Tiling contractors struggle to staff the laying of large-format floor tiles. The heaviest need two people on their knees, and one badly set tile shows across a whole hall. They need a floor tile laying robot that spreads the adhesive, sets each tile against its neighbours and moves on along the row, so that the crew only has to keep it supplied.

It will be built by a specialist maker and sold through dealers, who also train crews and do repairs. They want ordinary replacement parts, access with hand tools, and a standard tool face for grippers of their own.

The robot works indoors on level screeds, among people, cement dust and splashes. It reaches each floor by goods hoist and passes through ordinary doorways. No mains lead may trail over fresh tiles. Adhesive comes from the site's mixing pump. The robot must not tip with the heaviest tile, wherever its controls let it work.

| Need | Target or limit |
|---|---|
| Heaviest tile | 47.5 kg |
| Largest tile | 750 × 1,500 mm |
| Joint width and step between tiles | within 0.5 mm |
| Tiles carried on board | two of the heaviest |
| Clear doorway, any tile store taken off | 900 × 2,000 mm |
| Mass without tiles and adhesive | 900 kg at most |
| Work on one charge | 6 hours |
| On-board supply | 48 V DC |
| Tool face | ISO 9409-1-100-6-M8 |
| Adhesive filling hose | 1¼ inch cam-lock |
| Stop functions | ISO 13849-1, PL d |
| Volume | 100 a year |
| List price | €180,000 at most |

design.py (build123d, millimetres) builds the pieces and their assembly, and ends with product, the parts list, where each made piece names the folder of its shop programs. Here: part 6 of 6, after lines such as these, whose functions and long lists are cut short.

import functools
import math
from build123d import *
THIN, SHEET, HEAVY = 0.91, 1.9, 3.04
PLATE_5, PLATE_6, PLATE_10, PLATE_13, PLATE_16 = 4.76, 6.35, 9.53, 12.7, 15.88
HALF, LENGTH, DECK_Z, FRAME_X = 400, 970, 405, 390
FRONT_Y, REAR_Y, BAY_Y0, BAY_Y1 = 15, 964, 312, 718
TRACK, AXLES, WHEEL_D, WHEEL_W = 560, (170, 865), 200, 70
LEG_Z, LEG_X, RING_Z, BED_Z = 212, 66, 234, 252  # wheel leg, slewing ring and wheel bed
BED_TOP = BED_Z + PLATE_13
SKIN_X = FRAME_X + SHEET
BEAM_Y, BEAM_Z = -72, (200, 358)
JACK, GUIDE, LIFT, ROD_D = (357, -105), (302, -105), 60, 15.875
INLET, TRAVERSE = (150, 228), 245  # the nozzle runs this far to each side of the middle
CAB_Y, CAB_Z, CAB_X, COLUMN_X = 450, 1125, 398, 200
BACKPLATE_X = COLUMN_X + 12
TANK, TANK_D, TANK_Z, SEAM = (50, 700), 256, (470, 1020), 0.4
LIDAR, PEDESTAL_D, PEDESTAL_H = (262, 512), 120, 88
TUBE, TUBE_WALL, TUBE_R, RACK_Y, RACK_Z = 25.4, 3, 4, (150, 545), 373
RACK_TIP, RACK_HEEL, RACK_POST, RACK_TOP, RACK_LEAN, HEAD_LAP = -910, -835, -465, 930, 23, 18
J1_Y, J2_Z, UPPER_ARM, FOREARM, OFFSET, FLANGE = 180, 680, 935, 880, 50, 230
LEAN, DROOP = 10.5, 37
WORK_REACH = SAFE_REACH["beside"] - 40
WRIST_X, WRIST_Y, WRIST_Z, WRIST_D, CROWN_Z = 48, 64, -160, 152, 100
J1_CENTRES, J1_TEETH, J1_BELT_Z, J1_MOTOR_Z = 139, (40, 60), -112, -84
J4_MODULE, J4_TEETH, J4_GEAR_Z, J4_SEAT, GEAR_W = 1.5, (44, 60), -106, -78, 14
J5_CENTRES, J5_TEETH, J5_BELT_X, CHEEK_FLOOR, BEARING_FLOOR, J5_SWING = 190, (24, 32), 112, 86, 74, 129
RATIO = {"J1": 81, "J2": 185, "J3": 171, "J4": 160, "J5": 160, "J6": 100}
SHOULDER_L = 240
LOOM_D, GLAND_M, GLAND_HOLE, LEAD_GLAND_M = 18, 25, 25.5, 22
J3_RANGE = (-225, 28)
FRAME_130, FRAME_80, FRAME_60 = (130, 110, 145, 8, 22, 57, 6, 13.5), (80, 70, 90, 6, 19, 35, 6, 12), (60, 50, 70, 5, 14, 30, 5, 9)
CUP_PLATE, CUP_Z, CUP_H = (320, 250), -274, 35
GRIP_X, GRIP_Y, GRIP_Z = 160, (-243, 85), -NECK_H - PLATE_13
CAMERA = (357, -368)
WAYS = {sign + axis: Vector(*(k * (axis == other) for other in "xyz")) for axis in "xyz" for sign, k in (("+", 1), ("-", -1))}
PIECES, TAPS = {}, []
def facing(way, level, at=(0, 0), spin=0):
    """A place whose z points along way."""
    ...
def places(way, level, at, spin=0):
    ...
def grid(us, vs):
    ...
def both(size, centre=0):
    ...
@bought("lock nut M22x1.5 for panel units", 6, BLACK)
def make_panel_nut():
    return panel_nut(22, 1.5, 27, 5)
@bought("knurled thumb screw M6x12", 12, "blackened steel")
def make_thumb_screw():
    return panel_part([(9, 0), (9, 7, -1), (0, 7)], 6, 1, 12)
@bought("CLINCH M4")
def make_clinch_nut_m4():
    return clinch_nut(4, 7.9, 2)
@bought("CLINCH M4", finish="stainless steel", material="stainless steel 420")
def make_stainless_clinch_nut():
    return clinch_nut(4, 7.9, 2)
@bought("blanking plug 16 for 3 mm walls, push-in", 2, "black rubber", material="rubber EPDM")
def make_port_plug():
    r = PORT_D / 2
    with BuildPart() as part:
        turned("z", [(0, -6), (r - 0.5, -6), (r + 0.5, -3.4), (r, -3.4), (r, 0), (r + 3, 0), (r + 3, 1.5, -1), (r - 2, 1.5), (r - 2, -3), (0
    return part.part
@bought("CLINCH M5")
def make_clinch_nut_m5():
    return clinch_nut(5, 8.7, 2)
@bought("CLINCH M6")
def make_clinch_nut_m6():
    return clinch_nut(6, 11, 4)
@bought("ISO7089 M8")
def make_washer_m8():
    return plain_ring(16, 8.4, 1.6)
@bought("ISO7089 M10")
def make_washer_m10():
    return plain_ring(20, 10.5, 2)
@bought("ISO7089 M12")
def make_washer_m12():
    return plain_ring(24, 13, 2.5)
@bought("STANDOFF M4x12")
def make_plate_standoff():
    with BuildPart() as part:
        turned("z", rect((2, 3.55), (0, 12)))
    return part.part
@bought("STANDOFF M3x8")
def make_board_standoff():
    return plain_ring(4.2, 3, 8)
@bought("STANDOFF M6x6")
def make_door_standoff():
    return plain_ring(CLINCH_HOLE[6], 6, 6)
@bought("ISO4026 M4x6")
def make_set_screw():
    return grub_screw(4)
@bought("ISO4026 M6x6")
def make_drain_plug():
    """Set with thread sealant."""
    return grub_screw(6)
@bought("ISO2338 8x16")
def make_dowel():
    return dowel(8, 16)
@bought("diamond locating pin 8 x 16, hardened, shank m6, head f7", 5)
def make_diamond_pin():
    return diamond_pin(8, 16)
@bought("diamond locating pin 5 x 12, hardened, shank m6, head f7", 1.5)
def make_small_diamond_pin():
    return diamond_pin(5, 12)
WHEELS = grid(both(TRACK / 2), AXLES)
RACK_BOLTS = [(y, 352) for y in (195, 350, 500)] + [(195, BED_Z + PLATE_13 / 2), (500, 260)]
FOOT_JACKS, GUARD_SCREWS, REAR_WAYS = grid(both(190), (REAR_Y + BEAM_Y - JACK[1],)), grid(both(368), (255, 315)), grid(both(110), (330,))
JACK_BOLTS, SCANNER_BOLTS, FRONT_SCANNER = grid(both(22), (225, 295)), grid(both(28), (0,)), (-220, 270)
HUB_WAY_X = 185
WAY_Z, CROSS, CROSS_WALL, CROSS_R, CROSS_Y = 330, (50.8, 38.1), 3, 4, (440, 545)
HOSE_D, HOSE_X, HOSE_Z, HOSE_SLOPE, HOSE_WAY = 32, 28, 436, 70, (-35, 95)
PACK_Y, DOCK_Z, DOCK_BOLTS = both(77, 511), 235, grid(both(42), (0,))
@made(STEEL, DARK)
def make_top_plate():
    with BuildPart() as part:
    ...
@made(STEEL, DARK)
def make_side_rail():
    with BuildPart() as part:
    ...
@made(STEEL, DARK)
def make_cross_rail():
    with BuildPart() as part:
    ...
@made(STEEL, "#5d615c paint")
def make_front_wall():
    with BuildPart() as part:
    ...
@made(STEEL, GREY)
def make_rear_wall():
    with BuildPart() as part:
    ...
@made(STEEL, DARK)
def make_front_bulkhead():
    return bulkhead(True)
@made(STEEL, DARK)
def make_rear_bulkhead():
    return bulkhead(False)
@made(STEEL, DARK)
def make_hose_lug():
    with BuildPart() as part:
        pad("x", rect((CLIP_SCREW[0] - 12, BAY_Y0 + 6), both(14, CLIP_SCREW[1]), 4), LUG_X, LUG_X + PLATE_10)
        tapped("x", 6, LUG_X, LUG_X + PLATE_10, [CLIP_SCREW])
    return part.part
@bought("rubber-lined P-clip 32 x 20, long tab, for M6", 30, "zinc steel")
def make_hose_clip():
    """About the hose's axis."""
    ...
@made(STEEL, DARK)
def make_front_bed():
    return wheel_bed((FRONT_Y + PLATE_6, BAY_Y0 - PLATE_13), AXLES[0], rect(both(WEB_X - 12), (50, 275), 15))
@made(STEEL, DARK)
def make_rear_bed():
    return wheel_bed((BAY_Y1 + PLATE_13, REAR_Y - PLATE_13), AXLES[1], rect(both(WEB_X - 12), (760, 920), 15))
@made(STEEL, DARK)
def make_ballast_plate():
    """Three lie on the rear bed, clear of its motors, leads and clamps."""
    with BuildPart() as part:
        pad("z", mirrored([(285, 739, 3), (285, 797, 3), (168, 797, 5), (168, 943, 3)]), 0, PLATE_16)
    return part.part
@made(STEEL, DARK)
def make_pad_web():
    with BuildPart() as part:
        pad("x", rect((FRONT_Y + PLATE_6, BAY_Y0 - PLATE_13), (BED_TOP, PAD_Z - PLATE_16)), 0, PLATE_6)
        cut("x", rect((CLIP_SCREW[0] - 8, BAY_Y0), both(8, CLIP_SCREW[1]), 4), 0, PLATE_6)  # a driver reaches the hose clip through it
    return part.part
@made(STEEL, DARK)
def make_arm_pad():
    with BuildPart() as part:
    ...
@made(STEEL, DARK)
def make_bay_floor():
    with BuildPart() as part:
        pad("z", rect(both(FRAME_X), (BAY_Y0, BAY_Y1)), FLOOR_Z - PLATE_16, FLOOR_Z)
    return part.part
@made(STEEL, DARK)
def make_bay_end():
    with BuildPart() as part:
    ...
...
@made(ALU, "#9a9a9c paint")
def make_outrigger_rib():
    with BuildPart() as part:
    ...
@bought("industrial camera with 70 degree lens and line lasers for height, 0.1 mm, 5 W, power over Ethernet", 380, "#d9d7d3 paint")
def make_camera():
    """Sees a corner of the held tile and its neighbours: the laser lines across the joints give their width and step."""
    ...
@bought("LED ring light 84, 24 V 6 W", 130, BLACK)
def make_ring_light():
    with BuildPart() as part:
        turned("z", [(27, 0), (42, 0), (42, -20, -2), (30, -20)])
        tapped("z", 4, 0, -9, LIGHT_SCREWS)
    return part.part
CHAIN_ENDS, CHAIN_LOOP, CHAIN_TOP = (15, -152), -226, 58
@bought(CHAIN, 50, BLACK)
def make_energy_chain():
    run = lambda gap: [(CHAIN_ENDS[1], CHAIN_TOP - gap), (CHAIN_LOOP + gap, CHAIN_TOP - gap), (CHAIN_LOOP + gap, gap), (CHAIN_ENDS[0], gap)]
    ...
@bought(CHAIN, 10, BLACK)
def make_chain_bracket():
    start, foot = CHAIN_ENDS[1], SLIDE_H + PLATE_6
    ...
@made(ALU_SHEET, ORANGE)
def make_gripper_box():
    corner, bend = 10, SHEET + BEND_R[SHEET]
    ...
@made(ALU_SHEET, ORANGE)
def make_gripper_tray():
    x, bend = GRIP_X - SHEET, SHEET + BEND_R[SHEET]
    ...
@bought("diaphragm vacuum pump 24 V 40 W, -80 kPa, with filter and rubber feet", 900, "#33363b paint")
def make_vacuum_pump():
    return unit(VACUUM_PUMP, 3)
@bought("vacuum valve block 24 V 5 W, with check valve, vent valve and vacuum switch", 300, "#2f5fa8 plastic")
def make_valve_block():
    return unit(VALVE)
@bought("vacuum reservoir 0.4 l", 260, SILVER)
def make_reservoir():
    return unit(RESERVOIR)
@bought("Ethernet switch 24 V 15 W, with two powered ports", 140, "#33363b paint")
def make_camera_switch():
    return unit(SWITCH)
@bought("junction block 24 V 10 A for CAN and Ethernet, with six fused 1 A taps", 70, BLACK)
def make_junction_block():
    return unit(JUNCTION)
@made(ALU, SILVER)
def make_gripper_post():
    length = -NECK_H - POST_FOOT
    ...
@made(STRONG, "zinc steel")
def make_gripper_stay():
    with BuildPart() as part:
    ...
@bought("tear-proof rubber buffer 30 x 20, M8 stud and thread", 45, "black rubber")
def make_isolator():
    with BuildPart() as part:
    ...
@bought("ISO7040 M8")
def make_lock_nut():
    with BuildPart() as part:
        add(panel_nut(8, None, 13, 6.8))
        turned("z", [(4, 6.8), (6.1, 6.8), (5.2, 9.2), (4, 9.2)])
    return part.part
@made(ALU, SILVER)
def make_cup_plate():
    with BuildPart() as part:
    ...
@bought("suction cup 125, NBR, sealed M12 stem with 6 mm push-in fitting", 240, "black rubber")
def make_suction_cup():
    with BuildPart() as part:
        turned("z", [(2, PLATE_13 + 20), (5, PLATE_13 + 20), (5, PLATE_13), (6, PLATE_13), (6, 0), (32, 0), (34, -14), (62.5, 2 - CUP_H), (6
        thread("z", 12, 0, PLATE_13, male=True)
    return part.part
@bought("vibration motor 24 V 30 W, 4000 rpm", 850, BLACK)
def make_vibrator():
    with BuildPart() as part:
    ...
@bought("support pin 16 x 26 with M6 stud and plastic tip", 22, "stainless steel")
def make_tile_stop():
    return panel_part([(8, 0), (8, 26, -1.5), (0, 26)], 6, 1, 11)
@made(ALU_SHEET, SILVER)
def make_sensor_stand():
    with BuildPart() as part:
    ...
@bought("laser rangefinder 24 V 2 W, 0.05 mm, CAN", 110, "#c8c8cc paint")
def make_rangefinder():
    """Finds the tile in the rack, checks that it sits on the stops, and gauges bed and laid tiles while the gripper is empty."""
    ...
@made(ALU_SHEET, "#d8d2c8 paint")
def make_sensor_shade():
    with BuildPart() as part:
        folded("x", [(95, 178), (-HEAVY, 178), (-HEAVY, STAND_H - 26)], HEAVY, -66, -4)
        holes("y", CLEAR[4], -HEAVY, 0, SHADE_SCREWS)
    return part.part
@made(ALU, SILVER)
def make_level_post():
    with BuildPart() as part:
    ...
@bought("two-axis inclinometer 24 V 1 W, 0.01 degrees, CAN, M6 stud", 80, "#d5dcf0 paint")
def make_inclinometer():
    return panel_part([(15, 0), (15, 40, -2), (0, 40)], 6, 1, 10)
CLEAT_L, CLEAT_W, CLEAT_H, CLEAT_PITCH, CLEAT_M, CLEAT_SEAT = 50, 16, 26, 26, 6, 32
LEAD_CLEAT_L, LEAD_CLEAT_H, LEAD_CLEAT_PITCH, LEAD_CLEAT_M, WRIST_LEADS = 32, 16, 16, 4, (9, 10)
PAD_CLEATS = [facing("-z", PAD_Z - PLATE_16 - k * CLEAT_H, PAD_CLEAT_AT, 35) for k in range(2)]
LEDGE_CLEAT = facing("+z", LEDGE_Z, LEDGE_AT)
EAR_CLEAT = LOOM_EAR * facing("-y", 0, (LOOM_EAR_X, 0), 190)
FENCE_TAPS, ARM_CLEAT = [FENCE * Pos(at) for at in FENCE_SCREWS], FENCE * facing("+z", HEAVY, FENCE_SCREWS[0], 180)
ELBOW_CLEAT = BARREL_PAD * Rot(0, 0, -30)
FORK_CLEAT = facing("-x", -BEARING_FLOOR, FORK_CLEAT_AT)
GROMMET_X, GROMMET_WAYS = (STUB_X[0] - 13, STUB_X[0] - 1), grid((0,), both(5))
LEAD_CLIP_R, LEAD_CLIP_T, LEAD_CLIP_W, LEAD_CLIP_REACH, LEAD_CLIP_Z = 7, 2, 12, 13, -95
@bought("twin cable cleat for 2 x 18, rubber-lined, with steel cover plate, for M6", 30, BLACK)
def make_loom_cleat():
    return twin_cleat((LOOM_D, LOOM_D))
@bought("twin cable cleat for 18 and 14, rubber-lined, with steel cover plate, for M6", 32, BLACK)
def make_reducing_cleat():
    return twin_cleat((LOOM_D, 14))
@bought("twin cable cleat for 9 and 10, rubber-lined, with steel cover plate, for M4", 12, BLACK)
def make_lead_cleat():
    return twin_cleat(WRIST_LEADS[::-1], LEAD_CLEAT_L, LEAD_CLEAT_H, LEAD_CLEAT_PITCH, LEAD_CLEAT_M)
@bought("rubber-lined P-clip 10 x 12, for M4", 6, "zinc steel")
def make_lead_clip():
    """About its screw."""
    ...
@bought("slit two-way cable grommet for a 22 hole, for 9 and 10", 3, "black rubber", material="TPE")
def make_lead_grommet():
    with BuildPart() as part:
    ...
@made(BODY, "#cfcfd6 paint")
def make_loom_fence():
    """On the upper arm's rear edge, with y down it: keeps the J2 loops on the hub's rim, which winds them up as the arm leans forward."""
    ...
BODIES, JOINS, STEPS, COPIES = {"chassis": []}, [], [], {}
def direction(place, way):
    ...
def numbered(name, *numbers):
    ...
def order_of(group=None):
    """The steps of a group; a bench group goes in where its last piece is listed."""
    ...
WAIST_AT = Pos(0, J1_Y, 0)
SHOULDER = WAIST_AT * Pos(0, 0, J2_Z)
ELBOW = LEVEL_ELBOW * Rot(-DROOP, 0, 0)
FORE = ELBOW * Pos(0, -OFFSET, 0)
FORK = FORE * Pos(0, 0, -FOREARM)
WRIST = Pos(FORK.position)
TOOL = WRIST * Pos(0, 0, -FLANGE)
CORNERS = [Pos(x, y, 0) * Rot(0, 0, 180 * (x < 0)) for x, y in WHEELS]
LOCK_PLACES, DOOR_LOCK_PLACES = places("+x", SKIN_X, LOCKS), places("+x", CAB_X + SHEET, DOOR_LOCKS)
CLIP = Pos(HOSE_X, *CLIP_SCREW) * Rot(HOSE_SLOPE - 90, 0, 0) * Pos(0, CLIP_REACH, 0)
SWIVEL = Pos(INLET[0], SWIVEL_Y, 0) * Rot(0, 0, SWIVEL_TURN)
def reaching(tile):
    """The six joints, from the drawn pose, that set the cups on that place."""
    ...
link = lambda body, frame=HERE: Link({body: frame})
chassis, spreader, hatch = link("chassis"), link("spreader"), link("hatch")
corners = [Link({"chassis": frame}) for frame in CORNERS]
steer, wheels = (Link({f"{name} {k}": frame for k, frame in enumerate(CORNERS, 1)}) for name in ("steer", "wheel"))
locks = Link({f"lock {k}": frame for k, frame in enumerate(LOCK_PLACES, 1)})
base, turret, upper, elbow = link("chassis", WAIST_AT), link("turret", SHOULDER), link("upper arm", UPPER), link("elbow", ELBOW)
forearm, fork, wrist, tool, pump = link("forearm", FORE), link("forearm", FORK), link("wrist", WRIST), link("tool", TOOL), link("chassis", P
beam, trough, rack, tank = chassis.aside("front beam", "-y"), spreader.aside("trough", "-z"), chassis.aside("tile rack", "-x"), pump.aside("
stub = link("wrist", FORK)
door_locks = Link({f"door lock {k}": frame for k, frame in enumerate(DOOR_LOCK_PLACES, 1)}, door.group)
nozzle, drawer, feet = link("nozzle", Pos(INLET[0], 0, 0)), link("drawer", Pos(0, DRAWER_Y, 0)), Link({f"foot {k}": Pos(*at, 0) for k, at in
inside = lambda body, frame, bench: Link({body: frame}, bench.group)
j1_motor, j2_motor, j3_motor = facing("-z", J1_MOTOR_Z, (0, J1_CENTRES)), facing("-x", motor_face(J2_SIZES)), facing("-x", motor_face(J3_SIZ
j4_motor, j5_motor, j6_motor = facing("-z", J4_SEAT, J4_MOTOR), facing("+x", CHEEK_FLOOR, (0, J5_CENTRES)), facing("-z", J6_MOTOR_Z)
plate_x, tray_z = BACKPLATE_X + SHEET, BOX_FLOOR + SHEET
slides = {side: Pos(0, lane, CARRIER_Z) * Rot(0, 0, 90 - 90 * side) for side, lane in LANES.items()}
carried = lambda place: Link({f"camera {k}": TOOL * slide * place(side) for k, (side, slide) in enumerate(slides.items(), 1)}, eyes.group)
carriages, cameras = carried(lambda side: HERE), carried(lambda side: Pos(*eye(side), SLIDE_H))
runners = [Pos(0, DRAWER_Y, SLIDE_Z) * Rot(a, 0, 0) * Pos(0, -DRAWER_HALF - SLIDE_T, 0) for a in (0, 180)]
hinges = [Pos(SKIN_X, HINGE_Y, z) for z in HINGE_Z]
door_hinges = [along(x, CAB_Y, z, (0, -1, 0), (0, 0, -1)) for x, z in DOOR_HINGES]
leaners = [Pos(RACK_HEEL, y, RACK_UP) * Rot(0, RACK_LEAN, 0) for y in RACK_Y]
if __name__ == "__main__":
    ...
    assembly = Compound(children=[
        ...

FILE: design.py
        *rack.put(make_rack_tie, "+z", facing("+y", RACK_Y[0] + TUBE / 2, (HEAD_START + TUBE, RACK_TOP + TUBE / 2)), weld=("Rack head-1", "Rack head-2")),  # Rack tie
        *rack.put(make_rack_stop, "-x", [Pos(0, y, 0) for y in RACK_Y], weld=numbered("Rack arm", 1, 2)),  # Rack stop
        *rack.put(make_rack_pad, "+z", places("+z", RACK_UP, grid((RACK_TIP + 1,), RACK_FEET)), glue=["Rack arm-1", "Rack arm-2", "Rack toe-1"]),  # Rack pad
        *rack.put(make_leaner_pad, "-x", leaners, glue=numbered("Rack leaner", 1, 2)),  # Leaner pad
        *chassis.cap(8, 20, "-x", RACK_X, RACK_BOLTS),  # Cap screw M8x20
    ])

    # 48 V rail: two packs of 75 Ah in parallel > blind-mate plugs > fuse 175 A > isolator > two contactors in series > far distribution block > near one; 35 mm2, 250 A peak.
    #   The precharge relay fills the drives' 20 mF through 22 ohms in 2 s before the contactors close. When it drops with them, it empties the bus through the same resistor.
    #   Charging, 50 A in 16 mm2: main fuse > fuse 63 A > charge contactor > inlet. The safety relay closes that contactor only while the inlet's pilot pair is bridged,
    #     and for as long keeps the drives' contactors open. With no plug in, a stop pressed or the isolator off, the inlet is dead. The two heavy connectors are the computer's service ports.
    #   Each drive has its own fuse and two single cores from its block: J2 25 mm2 and 100 A; the others 10 mm2 and 50 A.
    #   Arm drives 1 to 6: J1 to J6. Each lead has the motor's phases, its 24 V brake and its encoder:
    #     J1 and J3 36 A (6 mm2, d14), J2 72 A at full load (16 mm2, d18), J4 and J5 18 A (2.5 mm2, d10), J6 10 A (1.5 mm2, d9).
    #     The elbow loom (d18) holds the J3 and J4 leads; the wrist loom (d18) those of J5, J6 and the gripper (24 V in 1.5 mm2, CAN and Ethernet, d10).
    #     Leads and looms are torsion-rated for 360 degrees a metre: loose, greased ETFE cores in braided sleeves.
    #     Across J1, J2, J3, J5 and J6 only cleats, glands, plugs, the wrist's clip and the stub's grommet hold them, and no ties: all that lies between two holds is one free loop, drawn as it hangs in this pose.
    #     They are clamped untwisted with J1 and J5 at the middle of their ranges, and J2 and J3 as drawn.
    #     The drives limit the peaks to what the reducers bear, 2.3 times as much at most.
    #     Both looms part at plugs under the turret's cover, so that the J1 belt and the upper arm come off; they are drawn in one length
    #   Twin drives 1 to 4: hub motor 18 A with brake and encoder, and steering motor 10 A with encoder; 5: both jacks, 1.5 A each; 6: adhesive pump 18 A.
    #   Nozzle axis 2.5 A and two foot jacks 1.5 A have their drives built in: each has a 5 A way of the far block, and a lead from the CAN block, as have both packs.
    # 24 V rail, live ahead of the contactors: isolator > fuse 20 A > converter 30 A > 6 mm2 > fuse block; 24 A in all. Its six ways:
    #   computer, switch and lidar 3.2 A (fuse 4 A); safety relay, its sensors and the coils 1.8 A (3 A); the logic of all twelve drives, from one to the next, 2 A (4 A);
    #   brakes 6 A (8 A, 1.5 mm2), through the safety relay; cabinet board 1 A (2 A); gripper 9.3 A (10 A, 1.5 mm2).
    #   On both boards each output has a 3 A fuse, and the sensors share one of 1 A.
    #   Cabinet board: inputs from level receiver and two selectors; outputs to two fans and the lamp; five of each are spare.
    #     The tank's level sensor is on its CAN line.
    #   Gripper: junction block > board, camera switch 0.6 A, and on CAN both rangefinders, both axes of the inclinometer and both camera slides, 0.4 A each.
    #     Board inputs from vacuum switch and two selectors; outputs to vacuum pump 1.7 A, vent valve 0.2 A, four vibrators 1.25 A each and two ring lights 0.25 A each.
    # Stop, in two channels: buttons at the rear and at the rack's front corner, the remote's stop, three scanners, three range sensors, bumper, four drop sensors, two sonars and the zone monitor
    #   > safety relay > a watched ramp to rest (category 1) > both contactors, safe torque off from drive to drive, and two contacts in series in the brakes' supply.
    #   The brakes close by their springs. The vacuum pump runs on, and without power the check valve and the reservoir keep the tile.
    #   The safety relay picks each scanner's field set from the wheels' and the arm's safe positions. The tool may go down through the front scanner's plane only after the whole front field
    #   has been clear; then a set holds that leaves out the sector which tool and tile shadow. For that time the field to both sides of it and both corner scanners stay live,
    #   and the drives hold the arm to a safe 250 mm/s and to 150 N over its load (ISO/TS 15066). The rack is loaded inside the far corner scanner's field, so with the arm at a safe stop.
    #   Each radio has its aerial on the roof.
    def cable(d, finish, *stretches):
        """A stretch is a link and its corners, which are rounded to three diameters."""
        points = [(body, (frame * Pos(p)).position) for owner, *corners in stretches for body, frame in owner.frames.items() for p in corners]
        runs = [(b - a).normalized() for (_, a), (_, b) in zip(points, points[1:])]
        stations = [(*points[0], runs[0])]
        for (body, corner), before, after in zip(points[1:], runs, runs[1:]):
            reach = max(3.1 * d * math.tan(math.radians(before.get_angle(after)) / 2), 2)
            stations += [(body, corner - before * reach, before), (body, corner + after * reach, after)]
        return {"d": d, "finish": finish, "through": [[body, [round(v, 1) for v in at], [round(v, 3) for v in way]] for body, at, way in stations + [(*points[-1], runs[-1])]]}

    def slack(*stretches):
        """Stretches of one cable, with a free bow from each to the next."""
        return {**stretches[0], "through": [station for stretch in stretches for station in stretch["through"]]}

    PLUS, MINUS, MOTOR, SIGNAL, AIR = "#c0281e plastic", "black rubber", "#2b2b2b plastic", "#9a9c9e plastic", "#d8e2e6 plastic"
    face_of = lambda size: plate_x + size[2] + 6
    wire = lambda d, finish, *corners: cable(d, finish, (chassis, *corners))
    lane = lambda x, y, zs: [(x, y, z) for z in zs]
    across = lambda xs, y, z: [(x, y, z) for x in xs]
    ARM_FOOT, TWIN_FOOT = ARM_DRIVES[0][1] - DRIVE[1] / 2, WHEEL_DRIVES[0][1] - DRIVE[1] / 2
    LOOM_X, LOOM_Z, ELBOW_LOOM, WRIST_LOOM = 340, 510, 676, 656
    PLUG_Z = BOX_FLOOR + 8 + BOARD_T + PLUG_H
    BUS_X, CONTACTOR_X, BOARD_X = face_of(BUS), -face_of(CONTACTOR), BACKPLATE_X + 8 + BOARD_T + PLUG_H

    def from_twin(k, outlet, z):
        """Down from a twin drive, under the deck."""
        x, y = -302 - 18 * outlet, 612 + 17 * k
        return lane(x, WHEEL_DRIVES[k][0], (TWIN_FOOT, 630)) + lane(x, y, (470, z))

    def from_drive(k, y):
        """Down from an arm drive to where the looms begin."""
        return [*lane(325, ARM_DRIVES[k][0], (ARM_FOOT, 690)), *lane(LOOM_X, y, (570, LOOM_Z))]

    def in_cleat(place, side, *reaches, pitch=CLEAT_PITCH, height=CLEAT_H):
        """Corners in line with one of a cleat's two ways."""
        return [(place * Pos(side * pitch / 2, y, height / 2)).position for y in reaches]

    def to_turret(y, x, cleat, side, reach, bight, bore, low):
        """Under the deck to a cleat on the arm pad; from there free, in half a turn down round the waist axis and up the hollow waist."""
        return [*lane(LOOM_X, y, (LOOM_Z, 322)), (x, y, 322), (x, 400, 322), *in_cleat(WAIST_AT * PAD_CLEATS[cleat], side, -45, reach), bight, *lane(bore[0], J1_Y + bore[1], (low, low + 70))]

    def into_arm(k, depth):
        """Through the cleat on the upper arm's rear edge, and over into a gland."""
        return [*in_cleat(ARM_CLEAT, 2 * k - 1, 0, 42), *((EDGE_GLANDS[k] * Pos(0, y, z)).position for y, z in ((90, 77), (0, 77), (0, -depth)))]

    def into_cheek(side):
        """Past the J5 motor's tail, and through the cleat in the far cheek."""
        return [(0, side * 4, 360), (-40, side * 6, 280), (-48, side * 6, 229), *in_cleat(FORK_CLEAT, side, -84, 56, pitch=LEAD_CLEAT_PITCH, height=LEAD_CLEAT_H)]

    def from_fuses(k, x):
        return across((face_of(FUSE_BLOCK), x), FUSE_BLOCK_AT[0] - 20 + 8 * k, FUSE_BLOCK_AT[1] + 25)

    def guarded(k, *corners):
        """From a terminal of the safety relay, under the deck."""
        row, place = divmod(k, 9)
        y, z = 528 + 8 * place, 481 + 7 * row
        return wire(5, SIGNAL, *across((face_of(SAFETY), 340 + 7 * row), y, z), (340 + 7 * row, y, 440 - 7 * row), *lane(250 + 8 * place, 609 + 7 * row, (440 - 7 * row, 341)), *corners)

    def to_rear(side, k):
        """Through the rear bulkhead and the rear wall, as one of nine."""
        dx, z = 7 * (k % 3 - 1), WAY_Z + 7 * (k // 3 - 1)
        return [(side * (x + dx), y, z + rise) for x, y, rise in ((215, 690, 8), (215, 765, 8), (REAR_WAYS[1][0], 860, 0), (REAR_WAYS[1][0], REAR_Y + 25, 0))]

    def to_corner(side, k):
        """Down beside the foot jack, to the blind side of a corner scanner."""
        x, z, end = side * (236 - 7 * k), SHELF_Z - 30 + 10 * k, (CORNER_PLACES[side] * Pos(0, -40, 0)).position
        return [*to_rear(side, 6 + k), (0.7 * x, REAR_Y + 22, 349 - 7 * k), *lane(x, REAR_Y + 20, (349 - 7 * k, z)), (end.X, end.Y, z)]

    def to_front(x, z):
        """Through the front bulkhead and the front wall, into the beam."""
        return [(x, 590, z + 3), (x, 290, z + 3), (x, 60, z - 30), (x, -35, z - 30)]

    def on_far_plate(d, finish, x, start, end):
        """From one unit's terminal to another's; each is a size, its place and an offset."""
        ends = [across((-face_of(size), x), at[0] + dy, at[1] + dz) for size, at, dy, dz in (start, end)]
        return wire(d, finish, *ends[0], *ends[1][::-1])

    def from_far_bus(y, *corners):
        return wire(6, MOTOR, *across((-BUS_X, -368), y, FAR_BUS[1]), (-368, y, 640), *lane(-352, 690, (470, 335)), *corners)

    def from_can(k, *corners):
        y, z = CAN_BLOCK_AT[0] - 6 + 6 * (k % 3), CAN_BLOCK_AT[1] - 8 + 8 * (k // 3)
        return wire(4, SIGNAL, *across((-face_of(JUNCTION), -272 - 6 * k), y, z), (-272 - 6 * k, y, 430), *lane(-244 - 6 * k, 704, (430, 346)), *corners)

    def dock_lead(k, dy, x, z):
        """Up from a terminal of a battery plug."""
        return lane(x, PACK_Y[k] + dy, (DOCK_Z + DOCK[1] / 2, z))

    def chained(d, finish, dz, arm, twins):
        """From each drive to the next."""
        return [wire(d, finish, *across((side * face_of(DRIVE), side * 362), y + 14, z + dz), *across((side * 362, side * face_of(DRIVE)), y + 53, z + dz))
                for side, drives in ((1, arm), (-1, twins)) for y, z in drives[:-1]]

    def to_far_column(d, finish, start, y, z, x, *end):
        """From the near column, across under the deck and up the far one."""
        return wire(d, finish, *start, (start[-1][0], y, 440), *across((start[-1][0], x), y, z), (x, y, 440), *end)

    def from_board(plug, x=300):
        return across((BOARD_X, x), BOARD_AT[0] + plug[0], BOARD_AT[1] + plug[1])

    def in_gripper(plug, z, *corners):
        x, y = GRIP_BOARD_AT[0] + plug[0], GRIP_BOARD_AT[1] + plug[1]
        return cable(4, SIGNAL, (tool, *lane(x, y, (PLUG_Z, z)), *corners))

    def out_of_box(side, k):
        """Over the reservoir and through the side of the box."""
        y = BOX_WAY[0] - 25 + 10 * k
        return [(100, y, -178)] * (side > 0) + across((side * 128, side * 180), y, BOX_WAY[1])

    def from_junction(k, z, *corners, d=4):
        return cable(d, SIGNAL, (tool, *lane(JUNCTION_AT[0] - 6 + 12 * (k % 2), JUNCTION_AT[1] - 9 + 6 * (k // 2), (tray_z + JUNCTION[2] + 6, z)), *corners))

    def to_camera(side, dy, start, *end):
        """Up through the head plate, round the energy chain and along the outrigger's rib."""
        fixed, moving = (link(body, TOOL * slides[side]) for body in ("tool", f"camera {1 + (side < 0)}"))
        y, loop, top = CHAIN_Y + dy, CHAIN_LOOP + 6, CHAIN_TOP - 6
        return cable(4, SIGNAL, (tool, *start, *lane(side * 5, HEAD_WAYS[0][1] + dy, (-120, 18))),
                     (fixed, (70, y, 65), (70, y, 7), (loop + 13, y, 6), (loop, y, 19), (loop, y, top - 13), (loop + 13, y, top)),
                     (moving, (-134, y, top), (-124, y - 2, 40), (-112, dy, 36), *end))

    CABLES = [
        # Supply
        *[wire(12, finish, *dock_lead(0, 24, x, 302), *dock_lead(1, -24, x, 302)[::-1]) for finish, x in ((PLUS, -362), (MINUS, -342))],
        wire(12, PLUS, *dock_lead(1, 24, -362, 455), (-380, 880, 455), *across((-380, -face_of(FUSE)), FUSE_AT[0], 562)),
        wire(12, PLUS, *across((-face_of(FUSE), -300), FUSE_AT[0], 598), *lane(-300, 937, (640, 709))),
        wire(12, PLUS, *across((-311, -360), 937, 720), *across((-360, CONTACTOR_X), CONTACTORS[1][0], 595)),
        wire(12, PLUS, *across((CONTACTOR_X, -335), CONTACTORS[1][0], 565), *across((-335, CONTACTOR_X), CONTACTORS[0][0], 565)),
        wire(12, PLUS, *across((CONTACTOR_X, -362), CONTACTORS[0][0], 595), *across((-362, -BUS_X), CONTACTORS[0][0], FAR_BUS[1])),
        wire(12, MINUS, *dock_lead(1, 24, -342, 560), (-378, 632, 660), *across((-378, -BUS_X), 632, FAR_BUS[1])),
        *[wire(12, finish, *across((-BUS_X, -358), y, FAR_BUS[1]), *across((-358, 360), y, 345), *across((360, BUS_X), y, NEAR_BUS[1])) for finish, y in ((PLUS, 650), (MINUS, 664))],
        *[wire(10 if (y, z) == ARM_DRIVES[1] else 7, finish, *across((side * BUS_X, side * 300), y + dy, bus[1]), (side * 300, y + dy, z + DRIVE[1] / 2))
          for side, bus, drives in ((1, NEAR_BUS, ARM_DRIVES), (-1, FAR_BUS, WHEEL_DRIVES)) for y, z in drives for finish, dy in ((PLUS, -8), (MINUS, 8))],
        # Charging and precharge
        on_far_plate(12, PLUS, -350, (FUSE, FUSE_AT, 0, 26), (FUSE, CHARGE_FUSE_AT, 0, 20)),
        on_far_plate(9, PLUS, -320, (FUSE, CHARGE_FUSE_AT, 0, -20), (CONTACTOR, CHARGE_CONTACTOR_AT, -15, -15)),
        *[wire(9, finish, (SOCKETS[2][0], CAB_Y + 14, z), (362, y, z), *across((362, -334), y, 304), (-334, y, 470), *end) for finish, y, z, end in
          ((PLUS, 702, 600, across((-334, CONTACTOR_X), CHARGE_CONTACTOR_AT[0] + 15, CHARGE_CONTACTOR_AT[1] + 15)), (MINUS, 691, 570, [(-375, 595, 620), *across((-375, -BUS_X), 595, FAR_BUS[1])]))],
        wire(5, SIGNAL, (SOCKETS[2][0], CAB_Y + 14, 545), (SOCKETS[2][0], 500, 545), *across((SOCKETS[2][0], face_of(SAFETY)), 540, 505)),  # pilot
        on_far_plate(5, PLUS, -312, (CONTACTOR, CONTACTORS[1], -18, 15), (PRECHARGE, PRECHARGE_AT, 28, 0)),
        on_far_plate(5, PLUS, -320, (CONTACTOR, CONTACTORS[0], -18, 15), (PRECHARGE, PRECHARGE_AT, 10, 0)),
        on_far_plate(5, MINUS, -386, (BUS, FAR_BUS, -144, 0), (PRECHARGE, PRECHARGE_AT, -9, 0)),
        # 24 V
        wire(5, PLUS, *across((CONTACTOR_X, -345), CONTACTORS[1][0] + 18, 595), *across((-345, -face_of(FUSE)), CONTROL_FUSE_AT[0], 523)),
        wire(5, PLUS, *across((-face_of(FUSE), -292), CONTROL_FUSE_AT[0], 487), *across((-292, -face_of(CONVERTER)), 560, 545)),
        wire(5, MINUS, *across((-BUS_X, -355), 578, FAR_BUS[1]), *across((-355, -face_of(CONVERTER)), 578, 605)),
        *[wire(6, finish, *across((-face_of(CONVERTER), -335), y - 80, 555), (-335, y, 460), *across((-335, 290), y, 348), *across((290, face_of(FUSE_BLOCK)), y - 20, 490)) for finish, y in ((PLUS, 672), (MINUS, 680))],
        wire(6, MOTOR, *from_fuses(0, 315), *across((315, face_of(COMPUTER)), 630, 600)),
        *[wire(6, MOTOR, *from_fuses(k, 342), *across((342, face_of(SAFETY)), 595, z)) for k, z in ((1, 550), (3, 525))],
        wire(6, MOTOR, *from_fuses(2, 378), *across((378, face_of(DRIVE)), 560, 810)),
        to_far_column(6, MOTOR, across((face_of(FUSE_BLOCK), 300), FUSE_BLOCK_AT[0] - 4, FUSE_BLOCK_AT[1] + 15), 634, 345, -310, (-364, 560, 640), *across((-364, -face_of(DRIVE)), 560, 750)),
        *chained(6, MOTOR, -10, ARM_DRIVES, WHEEL_DRIVES),
        wire(6, MOTOR, *from_fuses(4, 322), *from_board((SUPPLY_PLUG[0], SUPPLY_PLUG[1] + 6), 322)[::-1]),
        # The brakes' supply, from the safety relay's contacts
        wire(6, MOTOR, *across((face_of(SAFETY), 364), 530, 550), *across((364, face_of(DRIVE)), 530, 765)),
        wire(6, MOTOR, *across((face_of(SAFETY), 352), 590, 500), (352, 628, 440), *across((352, -350), 628, 338), (-350, 628, 470), (-364, 530, 640), *across((-364, -face_of(DRIVE)), 530, 705)),
        *chained(6, MOTOR, -30, ARM_DRIVES, WHEEL_DRIVES[:4]),
        # Computer, network and stop circuit
        wire(5, SIGNAL, *across((face_of(COMPUTER), 315), 700, 650), *from_board(SUPPLY_PLUG, 315)[::-1]),
        wire(6, SIGNAL, *across((face_of(COMPUTER), 340), 700, 630), *across((340, face_of(ROUTER)), 810, 520)),
        wire(6, SIGNAL, *across((face_of(COMPUTER), 345), 560, 610), *across((345, face_of(SAFETY)), 560, 545)),
        wire(6, SIGNAL, *across((face_of(COMPUTER), 372), 540, 690), *across((372, face_of(DRIVE)), 540, 790)),
        wire(6, SIGNAL, *across((face_of(COMPUTER), 312), 610, 600), *across((312, -326), 610, 348), (-326, 610, 470), (-372, 540, 640), *across((-372, -face_of(DRIVE)), 540, 730)),
        *chained(5, SIGNAL, 50, ARM_DRIVES, WHEEL_DRIVES),
        wire(6, SIGNAL, *lane(*LIDAR, (CAB_Z + PEDESTAL_H - 12, 1040)), (380, 600, 1000), *across((380, face_of(ROUTER)), 860, 520)),
        wire(6, SIGNAL, (300, 930, 720), (300, 900, 720), (372, 850, 580), *across((372, face_of(SAFETY)), 560, 515)),
        wire(5, SIGNAL, *across((face_of(FUSE), 358), *RADIO_STOP_AT), *across((358, face_of(SAFETY)), 590, 512)),
        *[guarded(2 * n + k, *to_corner(side, k)) for n, side in enumerate((-1, 1)) for k in (0, 1)],  # each scanner's outputs, and its select inputs
        *[guarded(4 + k, *to_front(x, z), (BEAM_WAYS[3][0], -45, 325), (BEAM_WAYS[3][0], BEAM_Y - 30 - 8 * k, 325), (FRONT_SCANNER[0] + 40, BEAM_Y - 30 - 8 * k, 325)) for k, (x, z) in enumerate(((-206, 339), (-202, 334)))],
        guarded(6, *to_front(-213, 340), *across((-280, 40 - FRAME_X - HEAVY), *FRONT_STOP)),
        guarded(7, *to_rear(1, 0), (110, GUARD_Y - 25, 215), *lane(110, GUARD_Y + 15, (215, EDGE_SCREWS[0][1] - 25))),
        *[guarded(k, *to_rear(x / abs(x), 8), (0.55 * x, REAR_Y + 30, 356), (x, REAR_Y + 30, 356), (x, REAR_Y + 40, z), (x, GUARD_Y - 24, z)) for k, (x, z) in enumerate(DROP_SENSORS, 8)],
        *[guarded(k, *to_rear(side, 5), (side * 150, REAR_Y + 12, 338), (side * 250, REAR_Y + 12, 338), *((place * Pos(0, 0, z)).position for z in (-45, HEAVY - 24))) for k, side, place in zip((10, 11), (1, -1), SIDE_DROPS)],
        guarded(12, (300, 340, 330), *across((300, SKIN_X - 20), *RANGE_SENSORS[0])),
        *[guarded(k, (side * 298, 700, 336), *across((side * 298, side * (SKIN_X - 20)), *RANGE_SENSORS[1])) for k, side in ((13, 1), (14, -1))],
        *[guarded(k, (side * 228, 590, 341), (side * 228, 290, 335), (side * 222, 60, 305), *across((side * 222, side * 320), SONAR[0], 305), *across((side * 320, side * (FRAME_X + 2 * HEAVY - 30)), *SONAR)) for k, side in ((15, 1), (16, -1))],
        wire(5, MINUS, *lane(*AERIALS[0], (CAB_Z - 14, 1000)), (384, 878, 900), *across((384, face_of(ROUTER)), 878, 505)),
        wire(5, MINUS, *lane(*AERIALS[1], (CAB_Z - 14, 1000)), *lane(-387, 765, (950, 425)), (-284, 697, 425), *across((-284, 284), 697, 352), (284, 697, 440), *across((284, face_of(FUSE)), RADIO_STOP_AT[0], 495)),
        to_far_column(5, SIGNAL, across((face_of(COMPUTER), 325), 690, 600), 690, 342, -275, *across((-302, -face_of(JUNCTION)), CAN_BLOCK_AT[0] + 6, CAN_BLOCK_AT[1])),
        *[from_can(k, (x, 672, 330), *dock_lead(k, 0, x, 330)[::-1]) for k, x in enumerate((-352, -331))],
        wire(5, SIGNAL, *from_board((SUPPLY_PLUG[0], SUPPLY_PLUG[1] - 6), 270), *lane(245, 680, (450, 345)), *lane(112, 520, (335, 440)), *lane(150, 560, (500, 1085)),
             *lane(TANK[0] + LEVEL_SENSOR[0], TANK[1] + LEVEL_SENSOR[1], (1085, LID_Z + HEAVY + 24))),
        *[wire(6, SIGNAL, *across((face_of(SAFETY), 354), 568, z), (290, y, 440), *across((290, -295), y, 336), (-295, y, 440), (-320, to, 520), *across((-320, CONTACTOR_X), to, 580)) for z, y, (to, _) in zip((504, 511), (684, 692), CONTACTORS)],
        *[to_far_column(5, SIGNAL, across((face_of(SAFETY), x), 578, z), y, 330, -262, *end) for x, z, y, end in
          ((360, 504, 656, [(-310, 700, 450), *across((-310, CONTACTOR_X), CHARGE_CONTACTOR_AT[0] - 18, CHARGE_CONTACTOR_AT[1] + 16)]), (366, 511, 648, across((-290, -face_of(PRECHARGE)), PRECHARGE_AT[0] - 28, PRECHARGE_AT[1])))],
        wire(5, SIGNAL, *across((face_of(SAFETY), 384), 550, 530), *across((384, face_of(DRIVE)), 552, 770)),
        wire(5, SIGNAL, *across((face_of(SAFETY), 366), 552, 480), (366, 620, 440), *across((366, -366), 620, 343), (-366, 620, 470), (-382, 552, 640), *across((-382, -face_of(DRIVE)), 552, 712)),
        *chained(5, SIGNAL, -58, ARM_DRIVES, WHEEL_DRIVES),  # safe torque off
        *[wire(6, SIGNAL, (x, CAB_Y + 14, z), (x, 490, z), (326 + 10 * k, 505, 630 + 16 * k), *across((326 + 10 * k, face_of(COMPUTER)), 580, 630 + 16 * k)) for k, (x, z) in enumerate(SOCKETS[:2])],
        # Level receiver, selectors, fans and lamp
        wire(5, SIGNAL, *from_board(INPUT_PLUGS[5], 280), *lane(285, 705, (440, 345)), (208, 680, 345), (208, 290, 345), (206, 60, 308), (206, -15, 308), (30, -30, 325), (30, BEAM_Y - 27, 325), (0, BEAM_Y - 27, STAND_TOP - PLATE_5 - 32)),
        *[wire(5, SIGNAL, *from_board(plug, 364), (x + 33, 560, z), (x + 33, 505, z), (x, 505, z), (x, CAB_Y + 32, z)) for plug, (x, z) in zip(INPUT_PLUGS[6:], CONTROLS)],
        wire(5, SIGNAL, *from_board(OUTPUT_PLUGS[7], 300), (300, 945, 770), (300, 945, FANS[1][1] - 60)),
        *[wire(5, SIGNAL, *from_board(plug, 330), (330, y, 440), *across((330, -280), y, 345), (-280, y, 440), (-378, 800, 500), *end) for plug, y, end in
          ((OUTPUT_PLUGS[6], 704, lane(-378, 945, (760, FANS[0][1])) + [(-360, 945, FANS[0][1])]), (OUTPUT_PLUGS[5], 707, [(-378, 858, 900), *lane(*ROOF_LAMP, (1000, CAB_Z - 30))]))],
        # Wheels, jacks and pump
        *[wire(8, MOTOR, *from_twin(k, 0, 338), (math.copysign(205, x), 612 + 17 * k, 338), (math.copysign(205, x), 290 if y < 500 else 745, 338), *((frame * Pos(u, 44, BED_TOP + 112)).position for u in (-75, -12)))
          for k, ((x, y), frame) in enumerate(zip(WHEELS, CORNERS))],
        # Each hub motor's lead hangs free from the bed in a loop of 360; round the leg at full lock it needs 270.
        *[slack(wire(10, MOTOR, *from_twin(k, 1, 320), (math.copysign(208, x), 612 + 17 * k, 320), (math.copysign(208, x), y + 105 * aft, 320),
                     *lane(math.copysign(HUB_WAY_X, x), y, (320, 215)), *lane(math.copysign(loop_x, x), loop_y, (210, 125))),
                cable(10, MOTOR, (link(f"steer {k + 1}", frame), *across((-LEG_X - 22, -LEG_X - 16), 0, WHEEL_D / 2))))
          for k, ((x, y), frame, (aft, loop_x, loop_y)) in enumerate(zip(WHEELS, CORNERS, 2 * [(1, 125, 280), (-1, 60, AXLES[1] - 15)]))],
        from_far_bus(780, (-203, 640, 325), (-203, 290, 325), (-205, 60, 298), *across((-205, -170), CARRIAGE_Y, 298)),
        from_can(2, (-210, 640, 325), (-210, 290, 325), (-208, 60, 291), *across((-208, -170), CARRIAGE_Y, 291)),
        *[from_far_bus(y, *to_rear(x / abs(x), 1), (0.6 * x, REAR_Y + 62, 305), (x - math.copysign(15, x), REAR_Y + 62, 305)) for y, (x, _) in zip((845, 855), FOOT_JACKS)],
        *[from_can(k, *to_rear(x / abs(x), 3), (0.56 * x, REAR_Y + 70, 313), (x - math.copysign(15, x), REAR_Y + 70, 313)) for k, (x, _) in enumerate(FOOT_JACKS, 3)],
        *[wire(6, MOTOR, *from_twin(4, outlet, 312), (side * 222, 680, 312), (side * 222, 290, 315), (side * 215, 60, 294), (side * 215, -25, 294), (side * (JACK[0] - 45), -25, 325),
               (side * (JACK[0] - 45), JACK[1] - 22, 325), (side * (JACK[0] - 15), JACK[1] - 22, 305)) for outlet, side in enumerate((1, -1))],
        wire(10, MOTOR, *from_twin(5, 0, 330), (-95, 697, 330), (-95, 515, 330), (-95, 515, 440), (-15, 535, 520), *across((-15, TANK[0] + PUMP_AT[0] - 40), TANK[1] + PUMP_AT[1], 990)),
        # Arm
        # J1: all four twist over 720 and more, from the cleats under the arm pad to the cleat on the turret's ledge, or to the clamp of a motor's plug.
        cable(14, MOTOR, (chassis, *from_drive(0, 616)[:-1], *to_turret(616, -4, 0, 1, 90, (-80, 84, 228), (14, -6), 216)), (turret, (14, -6, -76), (28, -96, -76), (32, -96, 76), (70, 60, 76), (70, J1_CENTRES - 11, 76))),
        cable(LOOM_D, MOTOR, (chassis, *from_drive(1, 636)[:-1], *to_turret(636, -22, 1, 1, 72, (-126, 123, 215), (3, 14), 200)), (turret, (3, 14, -74), (motor_face(J2_SIZES) + SHOULDER_L - 30, 2, -74))),
        *[wire(d, MOTOR, *from_drive(k, y)) for k, d, y in ((2, 14, ELBOW_LOOM), (3, 10, ELBOW_LOOM), (4, 10, WRIST_LOOM), (5, 9, WRIST_LOOM))],
        *[wire(5, finish, *start, *lane(LOOM_X, WRIST_LOOM, (570, LOOM_Z))) for finish, start in
          ((MOTOR, from_fuses(5, 290)), (SIGNAL, across((face_of(COMPUTER), LOOM_X), WRIST_LOOM, 620)), (SIGNAL, across((face_of(ROUTER), 320), 795, 535)))],
        # J2: each loom hangs in a service loop of 730, from the cleat on the turret's ear to the one on the upper arm. The hub winds it up, behind the fence.
        # J3: each stands in a service loop of 750 behind the elbow, from its gland in the arm plate to the cleat on the barrel.
        slack(cable(LOOM_D, MOTOR, (chassis, *to_turret(ELBOW_LOOM, -62, 0, -1, 97, (-126, 88, 232), (-14, 7), 218)),
                    (turret, (-14, 7, -78), (-32, -96, -62), *in_cleat(LEDGE_CLEAT, -1, -68, 20), (-22, 30, 79), (-16, 73, 102), *across((-12, -172), *TURRET_GLANDS[0]),
                     *in_cleat(EAR_CLEAT, -1, -130, 32), (-108, 222, -226), (-196, 98, -226), (-198, 132, -144))),
              cable(LOOM_D, MOTOR, (upper, *into_arm(0, 80), (-194, 20, 575), *across((-236, -90), *ARM_GLANDS[0]), (-84, 72, 735))),
              cable(LOOM_D, MOTOR, (elbow, (-114, 66, 222), *in_cleat(ELBOW_CLEAT, 1, -178, 45), *across((25, 108), *ELBOW_GLANDS[0])))),
        cable(14, MOTOR, (elbow, *across((108, 160), *ELBOW_GLANDS[0]), *across((160, motor_face(J3_SIZES) + 171), 52, 52))),
        cable(10, MOTOR, (elbow, *across((108, 142), *ELBOW_GLANDS[0]), (125, -60, 40), (50, -70, 40), (11, J4_MOTOR[1] + 33, 38))),
        slack(cable(LOOM_D, MOTOR, (chassis, *to_turret(WRIST_LOOM, -42, 1, -1, 92, (-108, 105, 238), (-4, -9), 246)),
                    (turret, (-4, -9, -80), (0, -96, -58), *in_cleat(LEDGE_CLEAT, 1, -68, 20), (4, 30, 79), (10, 73, 102), *across((10, -152), *TURRET_GLANDS[1]),
                     *in_cleat(EAR_CLEAT, 1, -76, 34), (-140, 204, -228), (-219, 98, -228), (-221, 132, -146))),
              cable(LOOM_D, MOTOR, (upper, *into_arm(1, 30), (-210, -10, 327), (-202, -10, 575), *across((-236, -92), *ARM_GLANDS[1]), (-92, 28, 712))),
              cable(LOOM_D, MOTOR, (elbow, (-132, 82, 204), *in_cleat(ELBOW_CLEAT, -1, -165, 50), *across((22, 160), *ELBOW_GLANDS[1]), *across((160, 0), -78, -20), (0, -OFFSET - 3, -85), (0, -OFFSET, -120)),
                    (fork, (0, 0, 600), (0, 0, 360)))),
        cable(10, MOTOR, (fork, (0, 0, 360), (0, 0, 320), (CHEEK_FLOOR - 119, 0, J5_CENTRES + plug_reach(FRAME_80)))),
        # J5: both leads lie in a loose coil, about 600 and 700 long, like a clock spring, under the far cheek's cover, from its cleat to the grommet in the stub.
        slack(cable(9, MOTOR, (fork, *into_cheek(1), (-85, 80, -14), (-87, 36, -75), (-89, 0, -75))),
              cable(9, MOTOR, (stub, (-108, 0, 79), (-112, 74, 79), (-112, 74, -5), *across((-110, -8), *GROMMET_WAYS[0])), (wrist, (0, -25, J6_MOTOR_Z + 121)))),
        # J6: the gripper's lead hangs in a service loop of 510, from the clip on the wrist's back to the gland in the head plate.
        slack(cable(10, MOTOR, (fork, *into_cheek(-1), (-85, 67, -12), (-87, 30, -63), (-89, 0, -63))),
              cable(10, MOTOR, (stub, (-108, 0, 68), (-112, 63, 68), (-112, 63, 5), *across((-110, -10), *GROMMET_WAYS[1])),
                    (wrist, (0, 30, WRIST_EXIT[1] + 8), (0, 87, WRIST_EXIT[1] - 5), *lane(0, WRIST_Y + LEAD_CLIP_R, (LEAD_CLIP_Z + 12, LEAD_CLIP_Z - 20)), (0, 150, -260), (-115, 170, -180)),
                    (tool, (-130, 70, 50), *lane(*HEAD_WAYS[1], (10, -125)), *lane(*JUNCTION_AT, (-125, tray_z + JUNCTION[2] + 6))))),
        # Gripper
        in_gripper(OUTPUT_PLUGS[0], -150, *lane(*VACUUM_PUMP_AT, (-150, tray_z + VACUUM_PUMP[2] + 6))),
        *[in_gripper(plug, -190, *lane(VALVE_AT[0], y, (-190, tray_z + VALVE[2] + 6))) for plug, y in ((OUTPUT_PLUGS[7], -90), (INPUT_PLUGS[7], -80))],
        *[in_gripper(plug, -178, *out_of_box(side, 0), *across((side * 215, side * 258), -175, CUP_Z + 8)) for plug, side in ((OUTPUT_PLUGS[1], -1), (OUTPUT_PLUGS[6], 1))],
        *[in_gripper(plug, -178, *out_of_box(side, 4), (side * 172, -70, CUP_Z + 6), (side * 172, 160, CUP_Z + 6), (side * 258, 165, CUP_Z + 8)) for plug, side in ((OUTPUT_PLUGS[2], -1), (OUTPUT_PLUGS[5], 1))],
        *[from_junction(k, -150, *out_of_box(side, 3), (side * 200, -90, -215), (side * 200, -20, -230), *across((side * 200, side * (STANDS[1][0] - 16)), -6, CUP_Z + STAND_H + 9)) for k, side in enumerate((-1, 1))],
        from_junction(2, -150, *out_of_box(1, 5), (178, -70, CUP_Z + 12), (185, 66, CUP_Z + 12), *across((220, LEVEL_POST[0] - 15), LEVEL_POST[1], CUP_Z + 80)),
        in_gripper(INPUT_PLUGS[4], -200, (20, -192, -185), (GRIP_BUTTON[0], -192, -185), (GRIP_BUTTON[0], GRIP_Y[0] + 32, GRIP_BUTTON[1])),
        in_gripper(INPUT_PLUGS[3], -165, (108, -60, -165), *across((108, GRIP_X - 32), *GRIP_KNOB)),
        from_junction(3, -140, *lane(GRIP_BOARD_AT[0] + SUPPLY_PLUG[0], GRIP_BOARD_AT[1], (-140, PLUG_Z)), d=6),
        from_junction(7, -190, *lane(SWITCH_AT[0], SWITCH_AT[1] - 22, (-190, tray_z + SWITCH[2] + 6)), d=6),
        *[from_junction(k, -145, *lane(0, HEAD_WAYS[0][1] + 8 * side, (-145, 17)), (-side * 135, -280, 17), (-side * 135, y + 14, 17)) for k, (side, y) in enumerate(LANES.items(), 4)],
        *[to_camera(side, -3, lane(SWITCH_AT[0] + 7 * side, SWITCH_AT[1] - 10, (tray_z + SWITCH[2] + 6, -150)), (274, -3, 36), (296, eye(side)[1] - 18, 28), (CAMERA[0] - 26, eye(side)[1] - 18, 28)) for side in LANES],
        *[to_camera(side, 3, lane(GRIP_BOARD_AT[0] + u, GRIP_BOARD_AT[1] + v, (PLUG_Z, -150)), (274, 3, 36), (290, eye(side)[1] + 36, 36), *lane(324, eye(side)[1] + 62, (36, 6)), (326, eye(side)[1] + 28, 6)) for (u, v), side in zip(OUTPUT_PLUGS[3:5], (-1, 1))],
        # Vacuum: cups and reservoir > valve block > pump. At -70 kPa the cups pull 3 kN, and hold 1.5 kN along the tile.
        # Adhesive: tank > pump > coupling, which runs to and fro over the trough > comb, which leaves ribs of 10 x 10 at 20 centres.
        # The nozzle dwells at each end of its run, 155 from the comb's end. A vane ploughs that heap on to 60 from the end, and a heap of 65 slumps the rest.
        # The pump meters each stroke and stops early, so that the comb has used up the trough's charge when it lifts.
        cable(8, AIR, (tool, *across((VACUUM_PUMP_AT[0] + 35, VALVE_AT[0] - 20), VALVE_AT[1], tray_z + 25))),
        cable(8, AIR, (tool, *across((VALVE_AT[0] + 20, RESERVOIR_AT[0] - 30), VALVE_AT[1], tray_z + 25))),
        *[cable(6, AIR, (tool, *lane(VALVE_AT[0] + side * 7, start, (tray_z + VALVE[2] + 6, -160)), *[(-60, -150, -160)] * (side < 0), *out_of_box(side, k), *bow, *lane(side * CUPS[-1][0], y, (CUP_Z + 58, CUP_Z + 20))))
          for side in (1, -1) for k, start, y, bow in ((1, -65, CUPS[0][1], []), (2, -50, CUPS[1][1], [(side * 192, -70, CUP_Z + 8), (side * 192, 50, CUP_Z + 8)]))],
        # The hose hangs in a loop of 420 from its clip to the swivel, which turns after it: it bends to 100 of radius at the least, over the whole run.
        # The nozzle parks at the middle of its run before the wheels are steered.
        slack(cable(HOSE_D, MINUS, (chassis, (HOSE_X, TANK[1] + PUMP_AT[1] - 70, HOSE_Z), (HOSE_X, CLIP.position.Y + (HOSE_Z - CLIP.position.Z) / math.tan(math.radians(HOSE_SLOPE)), HOSE_Z), (CLIP * Pos(0, 0, -10)).position)),
              cable(HOSE_D, MINUS, (link("swivel", SWIVEL * TAIL_ROOT), (0, 0, TAIL_L + 10), (0, 0, TAIL_L)))),
    ]

    def hinge(name, on, moves, place, way="+z", span=None, **more):
        return {"name": name, "type": "hinge", "on": on, "moves": moves, "at": tuple(place.position), "axis": direction(place, WAYS[way]), **({"range": span} if span else {}), **more}

    def slide(name, on, moves, place, way, span, **more):
        return {**hinge(name, on, moves, place, way, span, **more), "type": "slide"}

    def drive(joint, by, rated, peak, speed, brake=True):
        return {"joint": joint, "by": by, "rated": rated, "peak": peak, "speed": speed, "brake": brake}

    def reducer(follows, joint, ratio, other):
        return {"follows": follows, "drive": joint, "ratio": ratio, "between": [f"{joint} input-1", f"{joint} {other}-1"], "unit": True}

    FOUR = list(enumerate(CORNERS, 1))
    OPENED = {"lock 1": 90, "lock 2": -90, "hatch": 110}
    TILE, TILE_T, BED = 800, 10, 5
    racked = Pos(RACK_HEEL, RACKED_Y, RACK_UP) * Rot(0, RACK_LEAN, 0) * Pos(-TUBE / 2 - PAD_T - TILE_T, 0, TILE / 2) * Rot(0, -90, 0) * Rot(0, 0, -90)
    held = lambda swing, z: WAIST_AT * Rot(0, 0, swing) * Pos(0, -WORK_REACH, z)

    product = {
        "name": "Floor tile laying robot",
        "yearly": 100,

        "pieces": {name: entry for name, entry in PIECES.items() if name in COPIES},
        "bodies": BODIES,
        "joins": JOINS,
        "joints": [
            # The ranges are the joints' own: the controller keeps the arm clear of cabinet, deck and floor. The fork's root bounds J5.
            # The safety relay's zone monitor holds cups and wrist within SAFE_REACH, in jogging too.
            # It also keeps forearm and tool from lining up near level, which would overload the J4 bearing in a stop.
            # How far they must stay bent is still to be worked out, and no robot is released before.
            hinge("J1", "chassis", "turret", WAIST_AT * Pos(0, 0, 476), "+z", [-165, 230]),
            hinge("J2", "turret", "upper arm", SHOULDER * Pos(-180, 0, 0), "+x", [-75 - LEAN, 150 - LEAN]),
            hinge("J3", "upper arm", "elbow", ELBOW * Pos(-180, 0, 0), "+x", list(J3_RANGE)),
            hinge("J4", "elbow", "forearm", FORE * Pos(0, 0, -184), "+z", [-180, 180]),
            hinge("J5", "forearm", "wrist", WRIST, "+x", [-J5_SWING - DROOP, J5_SWING - DROOP]),
            hinge("J6", "wrist", "tool", WRIST * Pos(0, 0, -192), "+z", [-180, 180]),
            hinge("J1 input", "turret", "J1 input", WAIST_AT * Pos(0, 0, 520)),
            hinge("J1 rotor", "turret", "J1 rotor", SHOULDER * j1_motor, "-z"),
            hinge("J2 rotor", "turret", "J2 rotor", SHOULDER * j2_motor, "-z"),
            hinge("J3 rotor", "elbow", "J3 rotor", ELBOW * j3_motor, "-z"),
            hinge("J4 input", "elbow", "J4 input", FORE * Pos(0, 0, -135)),
            hinge("J4 rotor", "elbow", "J4 rotor", ELBOW * j4_motor, "-z"),
            hinge("J5 input", "forearm", "J5 input", FORK * Pos(CHEEK_FLOOR, 0, 0), "+x"),
            hinge("J5 rotor", "forearm", "J5 rotor", FORK * j5_motor),
            hinge("J6 rotor", "wrist", "J6 rotor", WRIST * j6_motor, "-z"),
            *[hinge(f"steer {k}", "chassis", f"steer {k}", frame * Pos(0, 0, RING_Z + 10), "+z", [-95, 95]) for k, frame in FOUR],
            *[hinge(f"wheel {k}", f"steer {k}", f"wheel {k}", Pos(frame.position) * Pos(0, 0, WHEEL_D / 2), "+x") for k, frame in FOUR],
            slide("lift", "chassis", "spreader", Pos(*GUIDE, 200), "+z", [0, LIFT]),
            slide("nozzle", "chassis", "nozzle", Pos(INLET[0], CARRIAGE_Y, 222), "+x", list(both(TRAVERSE, -INLET[0]))),
            hinge("swivel", "nozzle", "swivel", SWIVEL * Pos(0, 0, SWIVEL_Z), "+z", list(both(65, -SWIVEL_TURN)), holds_by="load"),
            *[slide(name, "chassis", name, frame * Pos(0, 0, 200), "-z", [0, LIFT]) for name, frame in feet.frames.items()],
            *[slide(name, "tool", name, frame * Pos(sum(CARRIAGE_X) / 2, 0, 5), "+x", [0, CAMERA_STROKE]) for name, frame in carriages.frames.items()],
            hinge("hatch", "chassis", "hatch", hinges[0] * Pos(5, 0, 0), "+z", [0, 110], after={"lock 1": 90, "lock 2": -90}),
            hinge("lock 1", "hatch", "lock 1", LOCK_PLACES[0], "+z", [0, 90], holds_by=["Lock spindle-1", "Lock barrel-1"]),
            hinge("lock 2", "hatch", "lock 2", LOCK_PLACES[1], "+z", [-90, 0], holds_by=["Lock spindle-2", "Lock barrel-2"]),
            hinge("door", "chassis", "door", door_hinges[0] * Pos(DOOR_PIN, 0, 0), "+z", [0, 95], after=dict.fromkeys(door_locks.frames, 90)),
            *[hinge(name, "door", name, frame, "+z", [0, 90], holds_by=[f"Door cam-{k}", f"Door lock-{k}"]) for k, (name, frame) in enumerate(door_locks.frames.items(), 1)],
            slide("runner 1", "chassis", "runner 1", runners[0], "+x", [0, STAGE], after=OPENED, holds_by=["Middle slide-1", "Outer slide-1"]),
            slide("runner 2", "chassis", "runner 2", runners[1], "+x", [0, STAGE], after={**OPENED, "runner 1": STAGE}, holds_by=["Middle slide-2", "Outer slide-2"]),
            slide("drawer", "runner 1", "drawer", runners[0], "+x", [0, STAGE], after={**OPENED, "runner 1": STAGE, "runner 2": STAGE}, holds_by=["Inner slide-1", "Middle slide-1"]),
        ],
        "couples": [
            reducer("J1 input", "J1", RATIO["J1"], "case"),
            {"follows": "J1 rotor", "drive": "J1 input", "between": ["J1 pinion pulley-1", "J1 pulley-1"], "belt": "J1 belt-1"},
            reducer("J2 rotor", "J2", RATIO["J2"], "output"),
            reducer("J3 rotor", "J3", -RATIO["J3"], "case"),
            reducer("J4 input", "J4", -RATIO["J4"], "output"),
            {"follows": "J4 rotor", "drive": "J4 input", "ratio": -J4_TEETH[1] / J4_TEETH[0], "between": ["J4 pinion-1", "J4 gear-1"]},
            reducer("J5 input", "J5", -RATIO["J5"], "output"),
            {"follows": "J5 rotor", "drive": "J5 input", "between": ["J5 pinion pulley-1", "J5 pulley-1"], "belt": "J5 belt-1"},
            reducer("J6 rotor", "J6", -RATIO["J6"], "output"),
        ],
        # Rated torque = motor x ratio x efficiency: 9.55 Nm x 121.5 x 0.83, 19.1 x 185 x 0.83, 9.55 x 171 x 0.85, 2.39 x 218 x 0.8, 2.39 x 213 x 0.79, 1.27 x 100 x 0.8.
        # The peak is the drive's current limit, within what the reducer bears; the speed is that of the motor's rating.
        "drives": [
            drive("J1", ["Large motor-1", "Large rotor-1"], 960, 1250, 74),
            drive("J2", ["Shoulder motor-1", "Shoulder rotor-1"], 2900, 4000, 48),
            drive("J3", ["Large motor-2", "Large rotor-2"], 1385, 2500, 52),
            drive("J4", ["Middle motor-1", "Middle rotor-1"], 415, 840, 82),
            drive("J5", ["Middle motor-2", "Middle rotor-2"], 400, 590, 84),
            drive("J6", ["Small motor-1", "Small rotor-1"], 100, 230, 180),
            *[drive(f"steer {k}", [f"Steering motor-{k}", f"Steering shaft-{k}"], 55, 150, 90, False) for k, _ in FOUR],
            *[drive(f"wheel {k}", [f"Hub drive-{k}", f"Wheel-{k}"], 80, 190, 400) for k, _ in FOUR],
            drive("lift", ["Lift jack-1", "Lift rod-1"], 750, 750, 20),  # two such jacks work in step, and their screws are the brake
            drive("nozzle", ["Nozzle axis-1", "Nozzle carriage-1"], 150, 300, 500, False),
            *[drive(f"foot {k}", [f"Foot jack-{k}", f"Steadying foot-{k}"], 2500, 2500, 8) for k in (1, 2)],
            *[drive(f"camera {k}", [f"Camera slide-{k}", f"Camera carriage-{k}"], 60, 60, 50) for k in (1, 2)],
        ],
        "tools": [{"on": "Cup plate-1", "at": tuple((TOOL * Pos(0, 0, CUP_UNDER - CUP_H)).position), "payload_kg": 47.5}],
        "carries": [{"on": numbered("Rack pad", 1, 3), "newtons": 1000}],  # the leaners take a part of it
        "rolls": {"along": [0, -1, 0], "wheels": [[f"wheel {k}", f"Wheel-{k}"] for k, _ in FOUR]},
        "cables": CABLES,
        "tolerances": {"together": [["Forearm tube", "Fork"]]},  # their dowel holes are reamed with the tube on the spigot, and they stay a pair
        "order": order_of(),
        "show": [
            {"move": {"roll": -450, "nozzle": -TRAVERSE - INLET[0], "swivel": -2 * SWIVEL_TURN, **reaching(held(0, 700))}, "seconds": 0.9},  # backs off, lays adhesive to and fro, and combs it
            {"move": {"roll": -900, "nozzle": TRAVERSE - INLET[0], "swivel": 0, **reaching(held(0, 1100))}, "seconds": 0.9},
            {"move": {"lift": LIFT, "nozzle": -INLET[0], "swivel": -10, **dict.fromkeys(feet.frames, FOOT_CLEAR), **reaching(held(-90, 1100))}, "seconds": 1},
            {"move": reaching(racked), "seconds": 0.9},  # takes a tile from the rack
            {"move": reaching(Pos(0, 0, 2 * RACK_LIP) * racked), "seconds": 0.3},  # lifts it over the stops
            {"move": reaching(held(-90, 1100)), "seconds": 0.8},
            {"move": {**reaching(held(0, 1100)), **dict.fromkeys(carriages.frames, TILE / 2 - CAMERA[0])}, "seconds": 1},  # the cameras run out to its corners
            {"move": reaching(held(0, 130) * Rot(0, 15, 0)), "seconds": 0.9},  # brings one edge down first
            {"move": reaching(held(0, BED + TILE_T)), "seconds": 0.6},  # lays it
            {"move": {**{joint: 0 for joint in RATIO}, "lift": 0, **dict.fromkeys([*feet.frames, *carriages.frames], 0), **{f"steer {k}": 90 for k, _ in FOUR}}, "seconds": 0.9},  # turns its wheels toward the next row
        ],
        "spec": {"grams": 781000, "volts": 48, "run_hours": 6, "mates": [["Tool flange-1", "PCD 100"]]},
    }
